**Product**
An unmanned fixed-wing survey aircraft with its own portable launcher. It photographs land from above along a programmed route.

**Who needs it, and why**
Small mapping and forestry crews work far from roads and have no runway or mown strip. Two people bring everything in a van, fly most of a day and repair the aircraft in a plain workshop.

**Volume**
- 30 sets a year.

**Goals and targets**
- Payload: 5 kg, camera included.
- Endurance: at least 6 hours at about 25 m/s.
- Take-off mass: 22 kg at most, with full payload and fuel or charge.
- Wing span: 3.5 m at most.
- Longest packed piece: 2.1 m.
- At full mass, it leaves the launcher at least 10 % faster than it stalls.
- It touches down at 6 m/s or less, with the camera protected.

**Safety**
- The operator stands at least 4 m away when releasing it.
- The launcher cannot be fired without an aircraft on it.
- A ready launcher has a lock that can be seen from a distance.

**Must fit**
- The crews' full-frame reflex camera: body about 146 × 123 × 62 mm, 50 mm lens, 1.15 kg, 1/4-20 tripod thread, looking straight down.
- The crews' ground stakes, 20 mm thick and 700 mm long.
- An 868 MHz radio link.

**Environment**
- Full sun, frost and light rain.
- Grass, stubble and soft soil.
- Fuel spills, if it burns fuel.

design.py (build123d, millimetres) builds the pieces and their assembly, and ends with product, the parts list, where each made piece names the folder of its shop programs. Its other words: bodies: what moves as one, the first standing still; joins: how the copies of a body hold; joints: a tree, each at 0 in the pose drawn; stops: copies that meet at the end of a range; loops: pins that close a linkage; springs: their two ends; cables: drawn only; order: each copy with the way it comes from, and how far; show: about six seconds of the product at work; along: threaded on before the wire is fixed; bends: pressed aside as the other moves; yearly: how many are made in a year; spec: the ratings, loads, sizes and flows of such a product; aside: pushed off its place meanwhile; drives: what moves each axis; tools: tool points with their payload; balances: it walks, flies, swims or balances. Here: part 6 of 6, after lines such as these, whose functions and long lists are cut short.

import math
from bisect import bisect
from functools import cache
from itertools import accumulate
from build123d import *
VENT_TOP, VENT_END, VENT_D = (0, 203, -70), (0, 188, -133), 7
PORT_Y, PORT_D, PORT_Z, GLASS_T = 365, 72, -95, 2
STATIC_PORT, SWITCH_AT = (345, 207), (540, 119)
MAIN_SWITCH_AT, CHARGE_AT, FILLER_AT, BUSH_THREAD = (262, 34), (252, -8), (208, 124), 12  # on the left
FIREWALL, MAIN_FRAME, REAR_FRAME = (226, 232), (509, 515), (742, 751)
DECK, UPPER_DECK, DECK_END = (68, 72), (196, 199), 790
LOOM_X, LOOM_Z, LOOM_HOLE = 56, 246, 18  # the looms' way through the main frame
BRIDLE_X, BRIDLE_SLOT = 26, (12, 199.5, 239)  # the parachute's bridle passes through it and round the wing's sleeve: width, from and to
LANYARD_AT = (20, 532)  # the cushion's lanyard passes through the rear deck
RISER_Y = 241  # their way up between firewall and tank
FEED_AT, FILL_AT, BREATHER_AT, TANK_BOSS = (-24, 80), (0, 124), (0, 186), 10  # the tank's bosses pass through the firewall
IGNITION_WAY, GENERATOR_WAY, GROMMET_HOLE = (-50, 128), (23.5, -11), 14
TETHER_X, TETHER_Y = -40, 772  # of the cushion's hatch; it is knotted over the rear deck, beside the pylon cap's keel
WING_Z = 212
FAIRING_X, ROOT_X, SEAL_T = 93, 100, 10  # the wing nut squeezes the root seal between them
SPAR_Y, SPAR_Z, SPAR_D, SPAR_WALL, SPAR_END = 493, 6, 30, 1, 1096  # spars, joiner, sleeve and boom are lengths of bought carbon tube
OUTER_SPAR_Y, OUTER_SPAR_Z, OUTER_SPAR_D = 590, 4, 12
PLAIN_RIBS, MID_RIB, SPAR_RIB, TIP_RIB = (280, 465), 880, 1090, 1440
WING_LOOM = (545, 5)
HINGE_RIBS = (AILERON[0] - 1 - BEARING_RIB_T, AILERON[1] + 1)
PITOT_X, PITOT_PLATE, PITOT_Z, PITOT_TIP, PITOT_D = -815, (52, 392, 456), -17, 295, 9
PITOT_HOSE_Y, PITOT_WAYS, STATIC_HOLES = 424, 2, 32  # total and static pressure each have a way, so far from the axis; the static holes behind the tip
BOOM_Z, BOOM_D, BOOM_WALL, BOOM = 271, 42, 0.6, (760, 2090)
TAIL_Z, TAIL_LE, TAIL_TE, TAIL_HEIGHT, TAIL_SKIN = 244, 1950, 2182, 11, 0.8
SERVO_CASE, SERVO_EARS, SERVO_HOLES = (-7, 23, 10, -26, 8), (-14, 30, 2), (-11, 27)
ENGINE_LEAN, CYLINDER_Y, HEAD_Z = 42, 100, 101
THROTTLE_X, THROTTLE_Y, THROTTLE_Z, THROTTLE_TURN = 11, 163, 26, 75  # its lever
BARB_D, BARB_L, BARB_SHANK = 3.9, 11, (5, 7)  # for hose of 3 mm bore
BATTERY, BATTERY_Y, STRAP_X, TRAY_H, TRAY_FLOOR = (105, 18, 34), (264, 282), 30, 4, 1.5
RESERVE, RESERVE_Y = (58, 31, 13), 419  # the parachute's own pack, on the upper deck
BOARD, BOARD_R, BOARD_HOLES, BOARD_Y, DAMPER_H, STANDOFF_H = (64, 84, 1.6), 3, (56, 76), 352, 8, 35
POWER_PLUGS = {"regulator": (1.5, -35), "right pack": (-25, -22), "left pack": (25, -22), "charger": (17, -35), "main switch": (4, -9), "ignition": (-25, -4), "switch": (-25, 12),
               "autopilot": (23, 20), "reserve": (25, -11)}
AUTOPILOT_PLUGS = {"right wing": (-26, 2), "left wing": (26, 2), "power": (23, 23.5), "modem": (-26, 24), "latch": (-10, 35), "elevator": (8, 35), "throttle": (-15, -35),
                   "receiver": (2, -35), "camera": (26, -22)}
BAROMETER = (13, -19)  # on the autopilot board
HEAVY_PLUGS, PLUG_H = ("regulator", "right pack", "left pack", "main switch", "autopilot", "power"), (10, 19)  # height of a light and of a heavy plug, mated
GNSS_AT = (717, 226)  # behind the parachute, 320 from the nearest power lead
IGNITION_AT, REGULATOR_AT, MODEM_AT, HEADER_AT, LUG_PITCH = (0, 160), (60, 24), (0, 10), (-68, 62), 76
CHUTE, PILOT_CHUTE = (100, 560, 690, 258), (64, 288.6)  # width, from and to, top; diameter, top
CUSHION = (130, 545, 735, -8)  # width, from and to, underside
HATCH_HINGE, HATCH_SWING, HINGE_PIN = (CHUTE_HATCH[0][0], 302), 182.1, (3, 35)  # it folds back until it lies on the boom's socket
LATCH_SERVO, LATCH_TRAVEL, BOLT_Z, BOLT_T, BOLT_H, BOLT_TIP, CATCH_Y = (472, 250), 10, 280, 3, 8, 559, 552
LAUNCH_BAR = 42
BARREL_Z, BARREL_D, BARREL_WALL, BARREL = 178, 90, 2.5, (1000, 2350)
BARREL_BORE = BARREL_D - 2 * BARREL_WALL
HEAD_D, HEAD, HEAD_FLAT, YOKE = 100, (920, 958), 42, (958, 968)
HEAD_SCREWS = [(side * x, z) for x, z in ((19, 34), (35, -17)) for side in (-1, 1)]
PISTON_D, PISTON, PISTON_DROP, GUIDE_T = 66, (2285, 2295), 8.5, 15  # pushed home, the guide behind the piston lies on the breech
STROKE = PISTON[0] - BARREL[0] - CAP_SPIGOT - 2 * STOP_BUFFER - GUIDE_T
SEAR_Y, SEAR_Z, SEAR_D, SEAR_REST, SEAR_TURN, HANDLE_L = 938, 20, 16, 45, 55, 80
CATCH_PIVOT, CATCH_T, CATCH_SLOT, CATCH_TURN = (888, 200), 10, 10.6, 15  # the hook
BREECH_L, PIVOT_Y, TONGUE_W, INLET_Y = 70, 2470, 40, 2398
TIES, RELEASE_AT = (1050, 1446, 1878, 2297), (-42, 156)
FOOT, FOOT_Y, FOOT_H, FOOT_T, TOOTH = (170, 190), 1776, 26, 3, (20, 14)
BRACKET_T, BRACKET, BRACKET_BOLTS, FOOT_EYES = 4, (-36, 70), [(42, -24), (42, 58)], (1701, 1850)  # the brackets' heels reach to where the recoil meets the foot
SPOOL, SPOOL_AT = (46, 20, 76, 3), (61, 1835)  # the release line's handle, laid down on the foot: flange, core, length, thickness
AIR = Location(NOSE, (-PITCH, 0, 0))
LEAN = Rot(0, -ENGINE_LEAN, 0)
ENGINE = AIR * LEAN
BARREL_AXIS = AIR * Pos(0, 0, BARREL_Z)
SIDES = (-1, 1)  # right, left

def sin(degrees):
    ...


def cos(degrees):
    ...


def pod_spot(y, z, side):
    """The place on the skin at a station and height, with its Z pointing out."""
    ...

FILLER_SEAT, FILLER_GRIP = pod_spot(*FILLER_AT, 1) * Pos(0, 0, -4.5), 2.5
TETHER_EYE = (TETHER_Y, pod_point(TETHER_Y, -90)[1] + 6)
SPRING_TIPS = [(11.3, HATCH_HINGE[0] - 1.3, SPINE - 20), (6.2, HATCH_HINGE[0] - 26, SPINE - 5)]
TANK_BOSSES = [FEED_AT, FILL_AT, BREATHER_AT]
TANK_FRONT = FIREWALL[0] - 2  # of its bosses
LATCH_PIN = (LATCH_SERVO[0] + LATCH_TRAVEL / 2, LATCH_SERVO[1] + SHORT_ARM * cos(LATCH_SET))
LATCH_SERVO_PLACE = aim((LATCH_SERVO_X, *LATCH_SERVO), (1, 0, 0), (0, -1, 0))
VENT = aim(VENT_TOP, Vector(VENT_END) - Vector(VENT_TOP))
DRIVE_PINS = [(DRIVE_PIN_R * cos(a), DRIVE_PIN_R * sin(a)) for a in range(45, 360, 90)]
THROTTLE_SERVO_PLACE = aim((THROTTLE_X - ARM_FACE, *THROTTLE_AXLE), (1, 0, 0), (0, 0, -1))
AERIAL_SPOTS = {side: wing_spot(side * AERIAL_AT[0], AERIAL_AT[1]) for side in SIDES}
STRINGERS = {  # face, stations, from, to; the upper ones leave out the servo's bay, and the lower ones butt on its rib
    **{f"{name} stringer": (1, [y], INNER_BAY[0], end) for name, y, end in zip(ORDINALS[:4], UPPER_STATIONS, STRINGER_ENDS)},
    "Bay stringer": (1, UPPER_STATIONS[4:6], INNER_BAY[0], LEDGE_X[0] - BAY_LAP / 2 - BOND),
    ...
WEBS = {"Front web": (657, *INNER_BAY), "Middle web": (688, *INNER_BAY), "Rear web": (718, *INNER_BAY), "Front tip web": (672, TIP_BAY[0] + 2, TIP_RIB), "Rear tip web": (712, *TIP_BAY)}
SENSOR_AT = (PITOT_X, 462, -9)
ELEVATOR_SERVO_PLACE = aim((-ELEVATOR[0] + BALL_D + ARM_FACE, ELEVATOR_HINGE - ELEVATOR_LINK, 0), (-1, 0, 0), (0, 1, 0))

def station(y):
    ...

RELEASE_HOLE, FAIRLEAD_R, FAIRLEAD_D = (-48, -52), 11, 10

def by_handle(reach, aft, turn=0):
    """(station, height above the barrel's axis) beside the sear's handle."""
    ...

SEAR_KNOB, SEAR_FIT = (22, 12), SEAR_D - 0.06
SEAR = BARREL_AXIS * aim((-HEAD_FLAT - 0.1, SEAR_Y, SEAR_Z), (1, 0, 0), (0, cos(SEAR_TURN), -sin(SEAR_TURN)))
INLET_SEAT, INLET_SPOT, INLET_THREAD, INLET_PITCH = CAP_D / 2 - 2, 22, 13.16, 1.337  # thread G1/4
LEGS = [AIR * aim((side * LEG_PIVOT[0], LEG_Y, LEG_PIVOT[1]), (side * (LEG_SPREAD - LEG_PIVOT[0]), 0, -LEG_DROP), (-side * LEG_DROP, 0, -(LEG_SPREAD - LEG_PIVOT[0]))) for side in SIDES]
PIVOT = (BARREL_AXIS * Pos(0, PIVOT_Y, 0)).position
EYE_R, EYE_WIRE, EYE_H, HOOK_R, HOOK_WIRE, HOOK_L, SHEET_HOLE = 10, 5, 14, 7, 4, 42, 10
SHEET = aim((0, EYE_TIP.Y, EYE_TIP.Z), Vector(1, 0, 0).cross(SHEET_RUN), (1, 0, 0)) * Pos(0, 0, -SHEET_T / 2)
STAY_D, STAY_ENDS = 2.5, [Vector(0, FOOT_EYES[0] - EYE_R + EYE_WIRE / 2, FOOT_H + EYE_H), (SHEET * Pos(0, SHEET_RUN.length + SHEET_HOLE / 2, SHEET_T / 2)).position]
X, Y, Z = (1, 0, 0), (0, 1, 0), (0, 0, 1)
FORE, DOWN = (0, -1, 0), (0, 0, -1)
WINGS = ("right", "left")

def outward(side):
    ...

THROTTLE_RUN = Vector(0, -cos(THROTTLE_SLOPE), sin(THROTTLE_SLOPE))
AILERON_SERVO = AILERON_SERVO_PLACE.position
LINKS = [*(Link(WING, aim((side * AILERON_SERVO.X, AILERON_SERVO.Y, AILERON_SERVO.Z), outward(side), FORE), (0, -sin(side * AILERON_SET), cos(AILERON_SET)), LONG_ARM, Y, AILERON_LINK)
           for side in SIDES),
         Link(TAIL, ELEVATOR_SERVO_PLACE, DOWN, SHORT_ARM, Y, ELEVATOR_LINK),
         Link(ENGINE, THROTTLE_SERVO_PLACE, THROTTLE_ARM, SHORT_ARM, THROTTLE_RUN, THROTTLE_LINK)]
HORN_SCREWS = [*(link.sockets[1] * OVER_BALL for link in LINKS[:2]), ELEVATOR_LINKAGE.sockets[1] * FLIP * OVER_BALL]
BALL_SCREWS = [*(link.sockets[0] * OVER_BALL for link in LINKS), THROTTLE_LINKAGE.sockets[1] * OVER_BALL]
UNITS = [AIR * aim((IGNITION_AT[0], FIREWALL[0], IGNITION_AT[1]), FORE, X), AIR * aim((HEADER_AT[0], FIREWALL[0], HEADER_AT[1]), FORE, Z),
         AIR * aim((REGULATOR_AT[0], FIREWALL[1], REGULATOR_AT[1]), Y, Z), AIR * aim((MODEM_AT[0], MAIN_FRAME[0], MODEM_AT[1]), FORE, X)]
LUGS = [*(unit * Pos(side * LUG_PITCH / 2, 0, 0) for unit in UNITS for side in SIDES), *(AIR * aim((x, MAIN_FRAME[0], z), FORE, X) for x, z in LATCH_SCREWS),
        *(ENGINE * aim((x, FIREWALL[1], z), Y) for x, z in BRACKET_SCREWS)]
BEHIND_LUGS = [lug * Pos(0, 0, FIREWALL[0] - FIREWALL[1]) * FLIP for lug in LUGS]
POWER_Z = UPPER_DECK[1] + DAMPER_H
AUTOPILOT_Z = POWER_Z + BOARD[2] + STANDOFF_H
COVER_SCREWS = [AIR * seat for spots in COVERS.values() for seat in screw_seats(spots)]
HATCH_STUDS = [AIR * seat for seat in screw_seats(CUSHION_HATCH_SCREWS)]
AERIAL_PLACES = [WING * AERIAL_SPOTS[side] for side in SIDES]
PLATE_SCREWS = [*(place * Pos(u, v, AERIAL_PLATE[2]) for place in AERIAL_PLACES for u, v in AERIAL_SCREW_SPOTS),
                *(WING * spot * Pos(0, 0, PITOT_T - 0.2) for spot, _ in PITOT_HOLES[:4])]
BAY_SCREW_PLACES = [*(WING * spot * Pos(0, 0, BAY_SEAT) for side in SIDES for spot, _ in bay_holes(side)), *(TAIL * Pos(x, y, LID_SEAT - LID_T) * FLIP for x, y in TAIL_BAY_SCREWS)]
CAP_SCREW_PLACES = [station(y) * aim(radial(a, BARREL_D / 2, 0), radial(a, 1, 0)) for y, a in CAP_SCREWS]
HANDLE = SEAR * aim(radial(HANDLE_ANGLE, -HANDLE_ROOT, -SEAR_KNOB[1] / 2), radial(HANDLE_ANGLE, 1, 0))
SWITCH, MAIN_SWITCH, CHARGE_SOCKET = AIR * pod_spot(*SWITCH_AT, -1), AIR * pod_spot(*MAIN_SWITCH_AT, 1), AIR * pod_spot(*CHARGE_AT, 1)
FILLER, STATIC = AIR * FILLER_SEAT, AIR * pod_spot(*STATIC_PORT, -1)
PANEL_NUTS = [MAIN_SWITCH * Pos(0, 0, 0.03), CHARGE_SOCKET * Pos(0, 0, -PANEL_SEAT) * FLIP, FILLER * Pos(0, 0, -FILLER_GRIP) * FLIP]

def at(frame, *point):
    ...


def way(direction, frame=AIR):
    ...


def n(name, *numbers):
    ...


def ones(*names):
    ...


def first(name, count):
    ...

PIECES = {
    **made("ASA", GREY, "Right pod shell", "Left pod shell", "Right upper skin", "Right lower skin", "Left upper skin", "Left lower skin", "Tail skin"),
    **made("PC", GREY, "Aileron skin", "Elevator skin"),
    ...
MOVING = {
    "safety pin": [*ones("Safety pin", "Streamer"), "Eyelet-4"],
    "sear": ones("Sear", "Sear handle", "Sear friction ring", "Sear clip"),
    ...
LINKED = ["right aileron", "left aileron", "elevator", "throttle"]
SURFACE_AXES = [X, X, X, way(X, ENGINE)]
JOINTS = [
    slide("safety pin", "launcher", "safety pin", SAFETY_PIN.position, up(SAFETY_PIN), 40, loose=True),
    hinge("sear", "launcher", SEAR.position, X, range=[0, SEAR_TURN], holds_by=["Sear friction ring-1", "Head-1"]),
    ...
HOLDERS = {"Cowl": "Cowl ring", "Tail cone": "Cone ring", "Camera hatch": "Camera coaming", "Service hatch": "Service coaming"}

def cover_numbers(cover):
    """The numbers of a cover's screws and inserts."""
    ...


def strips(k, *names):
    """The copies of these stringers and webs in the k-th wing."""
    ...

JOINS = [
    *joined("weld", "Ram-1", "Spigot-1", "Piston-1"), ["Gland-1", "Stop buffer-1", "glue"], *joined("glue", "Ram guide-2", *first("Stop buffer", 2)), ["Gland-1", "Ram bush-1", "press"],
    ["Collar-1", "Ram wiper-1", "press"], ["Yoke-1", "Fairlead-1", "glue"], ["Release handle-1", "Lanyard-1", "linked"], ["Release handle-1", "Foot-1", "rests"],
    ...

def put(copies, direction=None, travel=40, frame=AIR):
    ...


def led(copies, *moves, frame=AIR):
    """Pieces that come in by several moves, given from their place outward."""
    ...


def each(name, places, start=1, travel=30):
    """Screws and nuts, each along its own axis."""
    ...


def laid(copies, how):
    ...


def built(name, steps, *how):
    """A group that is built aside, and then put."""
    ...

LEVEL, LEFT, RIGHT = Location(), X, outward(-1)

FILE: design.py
def link_steps(name, k, rod, direction, frame=AIR):
    """A push rod with its ends, screwed to its servo's arm."""
    ends = [put(copies, RIGHT, 20, place) for i, place in zip((2 * k - 1, 2 * k), LINKS[k - 1].sockets) for copies in (f"Link nut-{i}", [f"Link socket-{i}", f"Link ball-{i}"])]
    return [*built(f"{name} link", [put(rod), *ends], direction, 120, frame), *each("Link screw", BALL_SCREWS[k - 1:k], k, 11)]


def bay_steps(k):
    """The screws that hold a servo's cover, and the one that joins its rod to the horn."""
    return [*each("Bay screw", BAY_SCREW_PLACES[4 * k - 4:4 * k], 4 * k - 3, 15), *each("Horn screw", HORN_SCREWS[k - 1:k], k, 14), put(f"Horn nut-{k}", DOWN, 6, HORN_SCREWS[k - 1])]


def leg_steps(k):
    leg = LEGS[k - 1]
    return [*built(f"{WINGS[k - 1]} leg", [
        put(f"Leg-{k}"), put(f"Leg head-{k}", DOWN, 60, leg), put(f"Leg point-{k}", Z, 60, leg), put(n("Leg pin", 2 * k - 1, 2 * k), X, 40, leg),
        put([f"Leg eye-{k}", f"Snap hook-{k}"], X, 50, leg), put(f"Leg eye nut-{k}", RIGHT, 20, leg)], Z, 60, leg), put(f"Leg bolt-{k}", Y), put(f"Leg nut-{k}", FORE, 20)]


LAUNCHER_STEPS = [
    *built("foot", [put("Foot"), put(["Right foot bracket", "Left foot bracket"], Z, 40, LEVEL), put(first("Bracket screw", 4), Z, 80, LEVEL), put(first("Foot eye", 2), Z, 30, LEVEL),
                    put(first("Foot nut", 6), DOWN, 30, LEVEL)]),
    *built("barrel", [
        put("Barrel"),
        *built("gland", [put("Gland"), put("Ram seal", FORE), put("Ram bush", FORE), put("Barrel seal-1", Y), put("Stop buffer-1", Y), put("Ram guide-2", Y), put("Stop buffer-2", Y)], FORE, 400),
        *built("ram", [put("Ram"), put("Spigot", FORE), put("Piston", Y), put("Ram guide-1", Y), put(first("Guide screw", 2), Y)], Y, 1640),
        *built("breech", [put("Breech"), put("Barrel seal-2", FORE), put("Fill valve", RIGHT), put("Safety valve", LEFT), put("Gauge", LEFT)], Y, 60),
        *each("Barrel screw", CAP_SCREW_PLACES),
        *built("yoke", [put("Yoke"), put("Fairlead", FORE)], FORE, 250), *built("head", [put("Head"), put(first("Sear stop", 2), RIGHT)], FORE, 250), put(first("Head screw", len(HEAD_SCREWS)), FORE, 70),
        *built("collar", [put("Collar"), put("Ram wiper", FORE)], FORE, 200),
        *built("sear", [put("Sear"), put("Sear friction ring", LEFT, 90), put("Sear handle", Z, 30, HANDLE)], RIGHT, 110), put("Sear clip", RIGHT, 30, SEAR),
        put("Fork", Z, 60), put(first("Fork screw", 2), FORE, 70), put("Hook", Z, 60), laid(first("Cable tie", len(TIES)), "tied")], Z, 120, LEVEL),
    put("Pivot bolt", RIGHT, 80), put("Pivot nut", LEFT), *leg_steps(1), *leg_steps(2),
    # The eyelets are crimped into the cloth first, and the split ring and the snap hooks are then opened into them
    *built("safety pin", [put("Safety pin"), laid("Eyelet-4", "threaded"), laid("Streamer", "threaded")], RIGHT),
    laid(first("Eyelet", 2), "threaded"), laid("Ballast sheet", "threaded"), put("Eyelet-3", Z, 10, SHEET), laid("Stay sleeve", "threaded"),
    *built("release handle", [put("Release handle"), laid("Lanyard", "wound")], Z, 40, LEVEL)]


def wing_steps(k):
    side, out, inward = WINGS[k - 1], outward(SIDES[k - 1]), outward(-SIDES[k - 1])
    name, plate = side.title(), AERIAL_PLACES[k - 1]
    on_skin = {face: [strip for strip, run in STRINGERS.items() if run[0] == face] for face in SIDES}
    pitot = [put("Pitot doubler", Z), put("Airspeed sensor", Z), put("Pitot mount", DOWN), *each("Plate screw", PLATE_SCREWS[8:], 9), put("Pitot tube", FORE)]
    return built(f"{side} wing", [
        put(f"Main spar-{k}"), put(f"Plain rib-{k + 2}", inward, 420), put(f"Plain rib-{k}", inward, 250),
        *built(f"{side} root rib", [put(f"Root rib-{k}"), put([f"Root stud-{k}", f"Root pin-{k}", f"Wing plug-{k}"], inward), put(f"Root stud washer-{k}", out), put(f"Root stud nut-{k}", out)], inward),
        *built(f"{side} servo rib", [put(f"Servo rib-{k}"), put(f"Hinge bush-{k}", out)], out, 480),
        put(f"Mid rib-{k}", out, 240), put(f"Spar rib-{k}", out), put(f"Outer spar-{k}", out, 240), put(f"Rear spar-{k}", Z),
        *built(f"{side} hinge rib", [put(f"Hinge rib-{k}"), put(f"Hinge bush-{k + 2}", inward)], out, 200),
        *built(f"{side} aileron", [put(f"Aileron edge-{k}"), put(n("Aileron rib", k, k + 2), FORE), put(f"Aileron skin-{k}", out, 600),
                                   put(f"{name} aileron horn", inward), put(f"Aileron end-{k}", out)], Y, 120),
        put(f"Aileron tube-{k}", out, 640), put(f"Tip rib-{k}", out), put(strips(k, *on_skin[1], *WEBS), Z), put(f"Nose strip-{k}", FORE),
        *built(f"{side} lower skin", [
            put(f"{name} lower skin"), put(strips(k, *on_skin[-1]), Z), put(f"Aerial doubler-{k}", DOWN, 30, plate),
            *built(f"{side} aerial", [put(f"Aerial plate-{k}"), put(f"Aerial-{k}", Z, 20, plate), put(f"Aerial nut-{k}", DOWN, 20, plate)], Z, 30, plate),
            put(n("Plate screw", *range(4 * k - 3, 4 * k + 1)), Z, 20, plate), *(pitot if side == "right" else [])], DOWN, 80),
        *built(f"{side} upper skin", [put(f"{name} upper skin"), put(n("Cover ledge", 2 * k - 1, 2 * k), DOWN)], Z, 80),
        *built(f"{side} servo", [put([f"Aileron servo-{k}", f"Aileron servo arm-{k}"]), *link_steps(f"{side} aileron", k, f"Aileron rod-{k}", Z), put(f"{name} servo cover", Z, 60),
                                 put(n("Servo screw", 2 * k - 1, 2 * k), out)], Z, 80), *bay_steps(k),
        *([put("Wing joiner", inward, 260)] if side == "left" else [])], out, 460)


def tail_steps(k):
    out, side = outward(SIDES[k - 1]), WINGS[k - 1]
    inward = outward(-SIDES[k - 1])
    return [put(f"Tail rib-{k}", out, 220), put(f"Tail web-{k}", Y, 100),
            *built(f"{side} tail tip", [put(f"Tail tip-{k}"), put(n("Fin insert", k, k + 2), inward)], out),
            put(n("Tail stringer", k, k + 2), Z), put(n("Tail stringer", k + 4, k + 6), DOWN), put(f"Tail skin-{k}", Z), put(f"Tail skin-{k + 2}", DOWN), put(f"Tail bumper-{k}", FORE),
            *built(f"{side} elevator", [put(f"Elevator edge-{k}"), put(n("Elevator rib", k, k + 2, k + 4), FORE), put(f"Elevator skin-{k}", out, 400),
                                        put(("Elevator horn", "Elevator end-2")[k - 1], inward), put(f"Elevator end-{2 * k - 1}", out)], Y, 100)]


def lug_steps(k):
    """The k-th pair of unit screws; the first two pairs go into tee nuts."""
    nuts = [put(n("Unit nut", 2 * k - 3, 2 * k - 2), Z, 8, BEHIND_LUGS[2 * k])] if k > 1 else []
    return [put(n("Unit screw", 2 * k + 1, 2 * k + 2), Z, 14, LUGS[2 * k]), *nuts]


def holder_steps(cover, *how):
    """A ring or coaming gets its inserts, and is put."""
    return built(HOLDERS[cover].lower(), [put(HOLDERS[cover]), *(put(f"Cover insert-{k}", Z, 12, COVER_SCREWS[k - 1]) for k in cover_numbers(cover))], *how)


def cover_steps(name, direction, travel):
    return [put(direction[0], *direction[1:], travel), *(put(f"Cover screw-{k}", Z, 15, COVER_SCREWS[k - 1]) for k in cover_numbers(name))]


THROTTLE_STEPS = [  # it goes in by the camera's hatch, rod first through the firewall; the boot is then stretched over the rod's end
    {"group": "throttle servo", "steps": [put("Throttle bracket"), put(["Servo-2", "Servo arm-2"], LEFT, 60, ENGINE), put(n("Servo screw", 7, 8), LEFT, 20, ENGINE),
                                          *link_steps("throttle", 4, "Throttle rod", LEFT, ENGINE)]},
    {**put("@throttle servo"), "path": [way(THROTTLE_RUN * -130, ENGINE), way((0, 0, -160))]},
    *(led(f"Unit screw-{k}", (0, 70, 0), (0, 0, -160)) for k in (11, 12)), put(n("Unit nut", 7, 8), FORE, 8), laid("Throttle boot", "threaded")]
FRAME_STEPS = [
    put("Main frame"), put("Ring nut", Y), put(first("Bridle guide", 2), Y),
    *built("front deck", [put("Front deck"), put(first("Deck tee nut", 6), Z), put([*first("Camera buffer", 4), *first("Catch pillar", 2), "Battery tray"], DOWN)], FORE),
    *built("tank", [put("Tank"), put(["Tank lid", *first("Hose barb", len(TANK_BOSSES))], FORE)], Z, 160),  # it is tried under water at 0.3 bar before it goes in
    *built("upper deck", [put("Upper deck"), put(first("Board damper", 4), Z), put(first("Damper nut", 4), DOWN)], Z, 120),
    put(first("Sleeve hanger", 2), Z, 80),
    *built("firewall", [put("Firewall"), put(first("Firewall tee nut", 4), Y), put(first("Engine buffer", 4), FORE), put(first("Firewall washer", 4), Y), put(first("Firewall nut", 4), Y),
                        *(step for k, name in enumerate(("Ignition", "Header tank", "Regulator")) for step in (put(name, Z, 40, UNITS[k]), *lug_steps(k))),
                        put(first("Firewall grommet", 2), FORE, 15)], FORE, 80),
    *holder_steps("Cowl", FORE, 100), put("Rear deck", Y), put("Rear frame", Z), put("Parachute well", Z, 240), put("Satellite receiver", Z, 80),
    *built("pylon cap", [put("Pylon cap"), *built("launch socket", [put("Launch socket"), put("Launch pin", LEFT)], Y, 180), put("Tail socket", FORE), *holder_steps("Tail cone", DOWN, 60)], Y, 80),
    *built("right shell", [put("Right pod shell"), *holder_steps("Camera hatch", LEFT, 150), *holder_steps("Service hatch", LEFT, 150), put(["Cushion coaming", "Parachute coaming"], LEFT, 150),
                           put("Ignition switch", DOWN, 200, SWITCH), put("Switch nut", Z, 30, SWITCH), put("Static port", DOWN, 20, STATIC), put("Vent scoop", RIGHT)], RIGHT, 280),
    *built("left shell", [put("Left pod shell"), put("Main switch", DOWN, 40, MAIN_SWITCH), put("Charge socket", Z, 30, CHARGE_SOCKET), *each("Panel nut", PANEL_NUTS[:2])], LEFT, 150),
    *(put(name, outward(side), 60) for k, side in enumerate(SIDES, 1) for name in (f"{WINGS[k - 1].title()} root fairing", f"Wing socket-{k}", f"Root seal-{k}")),
    put("Joiner sleeve", LEFT, 220)]
ENGINE_STEPS = built("engine", [
    put("Engine plate"), put(first("Engine beam", 2), FORE), put(first("Beam screw", 4), Y),
    put(ones("Engine", "Silencer", "Crankshaft", "Throttle lever"), Z, 100, ENGINE), put(first("Engine screw", 4), Z, 120, ENGINE),
    put(ones("Generator stator", "Generator rotor"), FORE, 100), put(first("Drive pin", len(DRIVE_PINS)), FORE)], FORE, 100)
AIRCRAFT_STEPS = [
    *FRAME_STEPS, *THROTTLE_STEPS,
    led("Modem", (0, -40, 0), (0, 0, -160)), *lug_steps(3),
    *(led(f"Battery-{k}", (0, 340 - y, 0), (0, 0, -180)) for k, y in enumerate(BATTERY_Y, 1)), laid(first("Battery strap", 2), "tied"),
    led(first("Camera stop", 2), (0, -40, 0), (0, 0, -170)), led(first("Stop pad", 2), (0, -10, 0), (0, 0, -130)),
    *built("camera", [put("Camera plate"), put("Camera", FORE), put("Camera screw", Y)], DOWN, 200), put(first("Camera plate screw", 4), DOWN, 20),
    put(first("Catch washer", 2), DOWN, 20), put(first("Catch screw", 2), DOWN, 20),
    put("Landing cushion", DOWN, 180), put("Parachute", Z, 260),
    *wing_steps(2), *wing_steps(1),
    *(led(f"{name}-{k}", (-side * 14, 0, 0), (0, 0, 20), (-side * 30, 0, 0), (0, 0, 90)) for k, side in enumerate(SIDES, 1) for name in ("Wing nut washer", "Wing nut")),
    led("Parachute hatch", (0, 0, 60)), put("Hatch spring", Z), put("Hatch pin", LEFT, 50),
    {"group": "latch", "steps": [put("Latch housing"), put(["Servo-3", "Servo arm-3"], LEFT, 60), put(n("Servo screw", 9, 10), LEFT, 40),
                                 put("Latch bolt", FORE, 140), put(ones("Latch stop", "Latch crank screw"), LEFT)]},
    led("@latch", (0, -85, 0), (0, 0, 90)), *(led(f"Unit screw-{k}", (0, -70, 0), (0, 0, 90)) for k in (9, 10)),
    put(n("Unit nut", 5, 6), Y, 8),
    put("Reserve pack", Z, 120), led("Power board", (0, 0, 12), (0, 20, 0), (0, 0, 120)), put(first("Standoff", 4), Z, 100), led("Autopilot board", (0, 0, 2), (0, 20, 0), (0, 0, 120)), put(first("Board screw", 4), Z, 80),
    put("Barometer cap", Z, 60),
    *cover_steps("Service hatch", ("Service hatch", Z), 60),
    {"group": "camera hatch", "steps": [put("Camera hatch"), put("Port ring", DOWN), put("Port glass", DOWN)]}, *cover_steps("Camera hatch", ("@camera hatch", DOWN), 160),
    put("Cushion hatch", DOWN, 160), *each("Hatch stud", HATCH_STUDS, 1, 15), put("Handling ring", DOWN), *cover_steps("Tail cone", ("Tail cone", Y), 60),
    *ENGINE_STEPS, put(first("Mount nut", 4), FORE, 12), led("Link screw-5", (12, 0, 0), (0, 0, 120), frame=ENGINE),
    put("Filler", Z, 40, FILLER), *each("Panel nut", PANEL_NUTS[2:], 3, 20), *cover_steps("Cowl", ("Cowl", FORE), 300),  # every fuel hose is wired on before the cowl comes
    *built("exhaust hose", [put("Exhaust hose"), put("Exhaust clip", Z, 20, ENGINE)], DOWN, 60, ENGINE), laid("Vent hose", "threaded"), put("Vent grommet", Z, 70, AIR * VENT),
    *(put(name, FORE, 100) for name in ("Back plate", "Propeller", "Propeller washer", "Propeller nut", "Spinner nut", "Spinner", "Spinner screw")),
    *built("boom", [put("Boom"), put("Boom spacer-1", FORE, 120), put("Boom spacer-2", Y, 130), put("Boom spacer-3", Y), put("Boom bung", FORE), put("Tail plug", FORE)], Y, 200),
    put("Boom bolt", Z, 60), put("Boom nut", DOWN, 9),
    *built("tail", [
        put("Tail centre"), put(first("Saddle insert", 2), DOWN), put("Tail skid", DOWN), put("Tail spar", LEFT, 560),
        *tail_steps(1), *tail_steps(2), put("Elevator tube", LEFT, 950),
        *built("elevator servo", [put("Tail lid"), put(["Servo-1", "Servo arm-1"], RIGHT, 60), put(n("Servo screw", 5, 6), RIGHT), *link_steps("elevator", 3, "Elevator rod", DOWN)], DOWN, 60),
        *bay_steps(3),
        *(put(name, outward(side)) for k, side in enumerate(SIDES, 1) for name in (f"Fin-{k}", n("Fin screw", k, k + 2)))], Y, 160),
    put(first("Saddle screw", 2), Z, 70)]


def copies_in(steps):
    return [c for step in steps for c in (copies_in(step["steps"]) if "steps" in step else step["put"]) if c[0] != "@"]


MOVERS = {c for copies in MOVING.values() for c in copies}
BODIES = {**{name: [c for c in copies_in(steps) if c not in MOVERS] for name, steps in (("launcher", LAUNCHER_STEPS), ("aircraft", AIRCRAFT_STEPS))}, **MOVING}


def cable(d, finish, *points, body="aircraft", frame=AIR):
    spots = [Vector(at(frame, *p)) for p in points]
    ways = [sum(((b - a).normalized() for a, b in zip(spots[max(k - 1, 0):k + 1], spots[max(k - 1, 0) + 1:k + 2])), Vector()) for k in range(len(spots))]
    return {"d": d, "finish": finish if " " in finish else f"{finish} rubber", "through": [[body, tuple(p), tuple(w.normalized())] for p, w in zip(spots, ways)]}


def on_engine(x, y, z):
    return at(LEAN, x, y, z)


def in_wing(side, *points):
    return [(side * x, y, WING_Z + z) for x, y, z in points]


def riser(x, low):
    """Up between firewall and tank, and aft over the upper deck."""
    return [(x, RISER_Y + 1, low), (x, RISER_Y + 1, UPPER_DECK[0] - 12), (x, RISER_Y + 1, UPPER_DECK[1] + 3), (x, RISER_Y + 7, UPPER_DECK[1] + 16), (x, RISER_Y + 21, UPPER_DECK[1] + 24)]


def plug(name, u, v, d=4):
    """From the direction (u, v), round a bend of three diameters and down through a plug on a board."""
    (x, y), top = {**POWER_PLUGS, **AUTOPILOT_PLUGS}[name], (POWER_Z if name in POWER_PLUGS else AUTOPILOT_Z) + BOARD[2]
    r, high = 3 * d, PLUG_H[name in HEAVY_PLUGS]
    return [*((x + u * r * (1 - cos(a)), BOARD_Y + y + v * r * (1 - cos(a)), top + high + r * sin(a)) for a in (90, 60, 30, 0)), (x, BOARD_Y + y, top + high - 5), (x, BOARD_Y + y, top)]


def from_boss(spot):
    """From a boss of the tank, forward over its barb."""
    return [(spot[0], TANK_FRONT - y, spot[1]) for y in (BARB_L - 1, BARB_L + 4)]


def loom_way(side, dx=0, dz=0):
    return [(side * LOOM_X + dx, y, LOOM_Z + dz) for y in (MAIN_FRAME[0] - 50, MAIN_FRAME[0] - 6, MAIN_FRAME[1] + 4)]


def through_ribs(count, dy, dz):
    """From the back of the wing's plug through so many ribs."""
    ribs = (*PLAIN_RIBS, HINGE_RIBS[0], MID_RIB, SPAR_RIB, HINGE_RIBS[1])[:count]
    return [(x, WING_LOOM[0] + dy, WING_LOOM[1] + dz) for x in (ROOT_X + 10, *ribs, ribs[-1] + 20)]


def wing_cables(side):
    socket = ROOT_X - 12
    y, z = WING_LOOM
    servo, aerial = AILERON_SERVO, (AERIAL_SPOTS[1] * Pos(0, 0, -6.5)).position
    return [
        cable(4, "grey", *plug(f"{WINGS[side > 0]} wing", side * 0.6, 0.8)[::-1], (side * 40, 374, 266), (side * 54, 420, LOOM_Z + 2), *loom_way(side, 0, -3), *in_wing(side, (60, y - 8, 20), (73, y - 2, z + 1), (socket, y - 2, z))),
        cable(2, "black", (side * 30, 502, 20), (side * 42, 497, 21), (side * 55, 494, 22), (side * 72, 499, 27), (side * 80, 520, 36), (side * 74, 545, 60), (side * 70, 548, 90), (side * 58, 548, 190),
              *in_wing(side, (64, y + 3, z - 3), (76, y + 2.5, z - 1), (socket, y + 2.5, z - 1))),
        cable(4, "black", *in_wing(side, *through_ribs(2, 3, 0), (590, servo.Y - 10, servo.Z), (servo.X + SERVO_CASE[3], servo.Y - 8, servo.Z))),
        cable(2, "black", *in_wing(side, *through_ribs(6, -1, 2), (aerial.X - 34, y + 14, z), (aerial.X - 4, y + 27, z + 1)),
              *in_wing(side, (aerial.X, OUTER_SPAR_Y, 12), (aerial.X, 606, 8), (aerial.X, 622, 3), (aerial.X, aerial.Y - 3, aerial.Z)))]


RELEASE_LINE = cable(4, "black", *(at(BARREL_AXIS, *point) for point in (
    (-HEAD_FLAT - SEAR_KNOB[1] / 2, *by_handle(HANDLE_L - 3, 0)), *((RELEASE_HOLE[0], y, RELEASE_HOLE[1] + 0.5) for y in (YOKE[0] - 8, YOKE[1] + 4)), (-47, BARREL[0] - 4, -36),
    *((RELEASE_AT[0], y, RELEASE_AT[1] - BARREL_Z) for y in (TIES[0] - 10, *TIES, TIES[-1] + 12)), (-46, BARREL[1] - 5, -24), (-47, BARREL[1] + 60, -22))),
    (-42, PIVOT.Y + 60, FOOT_H + 26), *((x, FOOT_EYES[1] - y, FOOT_H + EYE_H) for x, y in ((-22, 5), (0, 0), (20, 2))), (SPOOL_AT[0] - 20, SPOOL_AT[1] + 9, FOOT_H + EYE_H), body="launcher", frame=Location())
RELEASE_LINE["through"][0][0] = "sear"
STAY = cable(STAY_D, "stainless steel", *map(tuple, STAY_ENDS), body="launcher", frame=Location())
BRIDLE = [(CHUTE[1], 232), (MAIN_FRAME[1] + 4, 234.6), *((SPAR_Y - 16.7 * sin(a), WING_Z + SPAR_Z + 16.7 * cos(a)) for a in range(0, 181, 45)), (MAIN_FRAME[1] + 4, 201.6), (CHUTE[1], 208)]  # aramid webbing
# Generator, 3 phases, 80 W -> regulator -> 12 A fuse -> 8.4 V bus on the power board, buffered by two 2S packs, each behind a 10 A fuse. The charging socket feeds it by a 3 A fuse.
# The main switch's first pole parts every load from the bus. Its second pole switches the reserve, a third 2S pack of 450 mAh behind a 5 A fuse.
# The bus keeps the reserve charged through a diode and 22 ohms, and can take nothing from it; a transistor holds it back until the bus is a volt lower, and it then lasts 40 minutes.
# Servo rail, 8.4 V, 8 A peak: four servos of 2 A at stall, each by a 3 A fuse on the autopilot board and a lead of three cores: plus, minus and pulse.
# Held rail, 8 V, 3 A: by a diode each from servo rail and reserve, so that the processor and the parachute's latch, on a 3 A fuse, outlast a dead bus.
# Ignition rail, 8.4 V, 0.5 A: by a 2 A fuse, the outside switch and a normally open transistor in its plus lead, so that either one stops the engine.
# Camera rail, 8.4 V, 1 A, fused, with the shutter line. Logic rail, 5 V, 1 A, from a converter on the held rail: processor, satellite receiver, modem and, by a fuse, airspeed sensor.
# The servos have their own position sensors, and nothing has a brake. The Hall sensor times the spark and gives the engine's speed, through a divider.
CABLES = [
    cable(4, "black silicone", on_engine(-4, 37, -18), on_engine(-4, 52, -28), on_engine(-4, 80, -33), on_engine(4, 140, -31), on_engine(9, 190, -24),
          *((GENERATOR_WAY[0], y, GENERATOR_WAY[1]) for y in (FIREWALL[0] - 8, FIREWALL[1])), (25, 241, -7), (31, 245, 3), (REGULATOR_AT[0] - 18, 242, 10)),

    cable(4, "red", (REGULATOR_AT[0] - 18, 241, 38), (28, 242, 40), (16, 243, 52), *riser(12, 70), (4, 288, 236), *plug("regulator", 0, -1)),
    cable(4, "red", (-BATTERY[0] / 2, BATTERY_Y[0], 44), (-64, 262, 44), (-70, 251, 48), (-60, 243, 57), *riser(-46, 76), (-44, 296, 234), *plug("right pack", -0.8, -0.6)),
    cable(4, "red", (BATTERY[0] / 2, BATTERY_Y[1], 44), (64, 278, 45), (72, 264, 50), (73, 248, 60), (71, 242, 74), *riser(38, 150), (43, 296, 234), *plug("left pack", 0.8, -0.6)),
    cable(3, "red", (RESERVE[0] / 2, RESERVE_Y - 8, UPPER_DECK[1] + 6), (36, RESERVE_Y - 11, 207), (40, 396, 212), (41, 370, 224), *plug("reserve", 0.7, 0.7, 3)),
    cable(4, "red", at(pod_spot(*MAIN_SWITCH_AT, 1), 9, 0, -28), (83, 257, 48), (82, 249, 56), (81, 243, 67), (77, 242, 79), *riser(22, 150), (14, 296, 238), *plug("main switch", 0.4, -0.9)),
    cable(3, "red", at(pod_spot(*CHARGE_AT, 1), 0, 0, -18), (86, 250, 2), (86, 244, 22), (86, 242, 54), (84, 242, 74), *riser(30, 150), (20, 290, 227), *plug("charger", 0, -1, 3)),
    cable(4, "orange", (-31, 215, 160), (-44, 211, 154), (-50, 210, 138), *((IGNITION_WAY[0], y, IGNITION_WAY[1]) for y in (FIREWALL[0] - 4, FIREWALL[1])), (-46, 242, 136), *riser(-38, 156), (-40, 320, 226), *plug("ignition", -0.8, -0.6)),
    cable(3, "orange", *plug("switch", -0.8, 0.6, 3)[::-1], (-42, 385, 232), (-46, 420, 248), *loom_way(-1, 3, 3), (-52, 528, 236), (-52, 530, 150), (-58, 536, 122), at(pod_spot(*SWITCH_AT, -1), 0, 0, -18)),
    cable(6, "black silicone", (-14, 204, 152), (-22, 186, 146), (-52, 158, 108), on_engine(0, CYLINDER_Y + 48, HEAD_Z + 10), on_engine(0, CYLINDER_Y + 33, HEAD_Z + 11)),
    cable(2, "grey silicone", (14, 204, 152), (14, 180, 150), (12, 130, 126), (16, 90, 74), on_engine(20, 58, 28), on_engine(13, 50, 13)),
    # petrol hose of 3 mm bore, wired on its barbs: feed, carburettor, filler and breather
    cable(6, "yellow", *from_boss(FEED_AT), (-27, 184, 83), (-42, 168, 85), (-62, 170, 83), (HEADER_AT[0], FIREWALL[0] - 41, HEADER_AT[1] + 20)),
    cable(6, "yellow", (HEADER_AT[0], FIREWALL[0] - 41, HEADER_AT[1] - 20), (-69, 170, 36), (-70, 159, 18), (-62, 159, -4), on_engine(-46, 162, 26), on_engine(-32, THROTTLE_Y, THROTTLE_Z)),
    cable(6, "yellow", *from_boss(FILL_AT), (5, 198, 123), (17, 193, 121), (29, 199, 119), at(FILLER_SEAT, 0, 0, -33), at(FILLER_SEAT, 0, 0, -26)),
    cable(VENT_D, "yellow", *from_boss(BREATHER_AT), (8, 192, 184), (28, 186, 176), (48, 189, 156), (62, 190, 124), (76, 199, 84), (84, 202, 20), (72, 198, -24), (48, 194, -44), (22, 194, -52), (6, 200, -60), VENT_TOP),
    cable(4, "black", at(LEAN * THROTTLE_SERVO_PLACE, 8, 0, SERVO_CASE[3]), (-36, 258, -22), (-50, 252, -14), (-48, 244, 14), (-22, 242, 50), *riser(-15, 72), (-36, 294, 236), (-42, 324, 246),
          (-42, 346, 258), (-30, 354, 265), (-18, 345, 268), *plug("throttle", 0, 1)),
    cable(3, "grey", (73, 372, 22), (86, 362, 22), (92, 330, 28), (98, 280, 54), (92, 250, 58), (90, 242, 74), *riser(46, 150), (32, 292, 238), (22, 308, 254), *plug("camera", -0.6, -0.8, 3)),
    cable(4, "red", *plug("autopilot", 0, 1)[::-1], (23, 396, 241), (23, 407, 251), (23, 407, 265), (23, 398, 274), *plug("power", 0, 1)),
    cable(3, "grey", (23, GNSS_AT[0], GNSS_AT[1] + 5), (42, 712, 232), (57, 690, 233), (60, 640, 236), (60, 560, 244), *loom_way(1, 4, 3)[::-1], (40, 436, 256), (4, 404, 260), (1, 380, 264), *plug("receiver", 0, 1, 3)),
    cable(3, "grey", (-30, 502, 6), (-42, 497, 8), (-55, 494, 12), (-74, 498, 17), (-85, 512, 23), (-80, 560, 58), (-76, 562, 90), (-62, 538, 200), *loom_way(-1, -4, 2)[::-1], (-50, 420, 256),
          *plug("modem", -0.6, 0.8, 3)),
    cable(4, "black", at(LATCH_SERVO_PLACE, 14, 0, SERVO_CASE[3]), (-50, 450, 254), (-46, 434, 260), (-26, 420, 266), *plug("latch", 0, 1)),
    cable(4, "black", *plug("elevator", 0, 1)[::-1], (14, 414, 266), (44, 436, 256), *loom_way(1, -2, 4), (56, 560, 252), (56, 660, 256), (34, 708, 264), (2, 734, BOOM_Z), (0, BOOM[0] - 12, BOOM_Z)),
    cable(4, "black", (0, BOOM[0] + 10, BOOM_Z), *((-10, y, BOOM_Z) for y in range(BOOM[0] + 60, BOOM[1], 125)), (-7, BOOM[1] + 4, BOOM_Z - 6), (-11, BOOM[1] - 1, TAIL_Z + 4), (-11, 2076, TAIL_Z),
          (-13, 2062, TAIL_Z), (ELEVATOR_SERVO_PLACE.position.X + 26, 2056, TAIL_Z)),
    *wing_cables(-1), *wing_cables(1),
    cable(2, "grey", *in_wing(-1, *through_ribs(3, -2, -3), (790, 528, 0), (810, 518, -3), *((-PITOT_X, SPAR_Y + dy, z) for dy, z in ((16, -5), (8, -10), (0, -12), (-8, -10), (-16, -5))),
                              (-PITOT_X, SENSOR_AT[1] + 9, SENSOR_AT[2] + 4))),
    # silicone hose of 1.8 mm bore: total and static pressure to the airspeed sensor, and the pod's static port to the barometer
    *(cable(3, "white silicone", *in_wing(-1, *((side * PITOT_WAYS - PITOT_X, y, z) for y, z in (
        (PITOT_PLATE[1] + 20, PITOT_Z), (PITOT_HOSE_Y - 6, PITOT_Z), (PITOT_HOSE_Y + 1, PITOT_Z + 4), (PITOT_HOSE_Y + 10, SENSOR_AT[2] + 5), (SENSOR_AT[1] - 15, SENSOR_AT[2] + 6))))) for side in SIDES),
    cable(3, "white silicone", *(at(pod_spot(*STATIC_PORT, -1), 0, 0, -z) for z in (8, 12)), (-52, 346, 216), (-51, 345, 242), (-46, 340, 253), (-34, 335, 257),
          *((BAROMETER[0] - dx, BOARD_Y + BAROMETER[1], AUTOPILOT_Z + BOARD[2] + z) for dx, z in ((26, 14), (11, 20), (3, 17), (0, 11), (0, 8)))),
    *(cable(3, "white fabric", *((side * BRIDLE_X, y, z) for y, z in BRIDLE)) for side in SIDES),
    cable(2, "red fabric", (BRIDLE_X, CHUTE[1] - 12, BRIDLE[-1][1]), (*LANYARD_AT, 170), (*LANYARD_AT, DECK[0] - 6), (LANYARD_AT[0], CUSHION[1], DECK[0] - 24)),  # the taut bridle fires the cushion
    cable(2, "white fabric", (0, TETHER_EYE[0], TETHER_EYE[1] + 5), (0, TETHER_Y + 14, -38), (-40, 850, -20), (40, 860, 10), (-40, 830, 30), (TETHER_X, TETHER_Y + 6, 46), (TETHER_X, TETHER_Y, DECK[0] - 6),
          (TETHER_X, TETHER_Y, DECK[1])),  # the tether of the cushion's hatch
    RELEASE_LINE, STAY,
]


def drive(joint, by, rated, peak, speed):
    return {"joint": joint, "by": by, "rated": rated, "peak": peak, "speed": speed, "brake": False}


product = {
    "name": "Survey aircraft on its launcher",
    "yearly": 30,
    "pieces": PIECES,
    "bodies": BODIES,
    "joins": JOINS,
    "joints": JOINTS,
    "stops": [{"joint": "sear", "at": turn, "between": ["Sear handle-1", f"Sear stop-{k}"]} for k, turn in ((1, 0), (2, SEAR_TURN))]
    + [{"joint": "hook", "at": CATCH_TURN, "between": ["Hook-1", "Head-1"]},
       {"joint": "launch", "at": 0, "between": ["Ram guide-1", "Breech-1"]}, {"joint": "launch", "at": STROKE, "between": ["Piston-1", "Stop buffer-2"]},
       {"joint": "release", "at": 0, "between": ["Launch socket-1", "Spigot-1"]}, {"joint": "parachute hatch", "at": HATCH_SWING, "between": ["Parachute hatch-1", "Pylon cap-1"]}]
    + [{"joint": "latch", "at": travel, "between": ["Latch bolt-1", "Latch stop-1"]} for travel in (0, LATCH_TRAVEL)],
    "loops": [*({"between": [f"{name} rod", name], "at": tuple(link.horn), "axis": axis} for name, link, axis in zip(LINKED, LINKS, SURFACE_AXES)),
              {"between": ["latch", "latch arm"], "type": "slot", "at": at(AIR, 0, *LATCH_PIN), "axis": X, "along": way(Z)}],
    "bends": [["Throttle boot-1", "Throttle rod-1"]],
    "springs": [{"copy": "Hatch spring-1", "from": ["aircraft", at(AIR, *SPRING_TIPS[0])], "to": ["parachute hatch", at(AIR, *SPRING_TIPS[1])]}],
    "drives": [drive("propeller", ones("Engine", "Crankshaft"), 2.5, 2.8, 57000),
               *(drive(f"{side} aileron", [f"Aileron servo-{k}", f"Aileron servo arm-{k}"], 0.8, 1, 400) for k, side in enumerate(WINGS, 1)),
               *(drive(joint, [f"Servo-{k}", f"Servo arm-{k}"], 0.8, 1, 400) for k, joint in ((1, "elevator"), (2, "throttle"))),
               drive("latch", ["Servo-3", "Servo arm-3"], 44, 55, 125)],
    "tools": [{"on": "Camera plate-1", "at": at(AIR, 0, PORT_Y, 0), "payload_kg": 5}],
    # Trimmed by fuel and payload: the balance lies at 25 % of the mean chord with both and 20 kg in all, at 47 % with the camera alone, and the neutral point at 62 %.
    "balances": True,  # it flies
    "cables": CABLES,
    "order": [*LAUNCHER_STEPS, {"group": "aircraft", "steps": AIRCRAFT_STEPS},
              {**led("@aircraft", (0, -500, 0), (0, 0, 450)), "aside": {"Hook-1": way((0, 0, 8))}}, put("Hook pin", LEFT)],  # the hook is lifted over the launch pin; in use it swings open on its own pin
    "show": [
        {"move": {"right aileron": 32, "left aileron": -32, "elevator": 25, "propeller": 360}, "seconds": 0.8},
        {"move": {"right aileron": -8, "left aileron": 8, "elevator": -25, "propeller": 1080}, "seconds": 0.8},
        {"move": {"right aileron": 12, "left aileron": -12, "elevator": 0, "throttle": THROTTLE_TURN, "safety pin": 40, "propeller": 2160}, "seconds": 0.8},
        {"move": {"sear": SEAR_TURN, "propeller": 2880}, "seconds": 0.4},
        {"move": {"hook": CATCH_TURN, "propeller": 3240}, "seconds": 0.2},
        {"move": {"launch": STROKE, "propeller": 4680}, "seconds": 1},
        {"move": {"release": 300, "propeller": 5400}, "seconds": 0.4},
        {"move": {"throttle": 0, "latch": LATCH_TRAVEL, "propeller": 5760}, "seconds": 0.8},
        {"move": {"parachute hatch": HATCH_SWING}, "seconds": 1}],
    "spec": {"grams": 23300, "volts": 8.4, "hot": {"Engine-1": 150, "Silencer-1": 210}, "loads": [{"in": "Barrel-1", "bar": LAUNCH_BAR}],
             "flows": [{"of": "air", "bar": LAUNCH_BAR, "in": at(station(INLET_Y), 12 - INLET_SEAT, 0, 0), "out": at(station(PISTON[0] - 20), 0, -BARREL_BORE / 3, 0), "bore": 5}]},
}
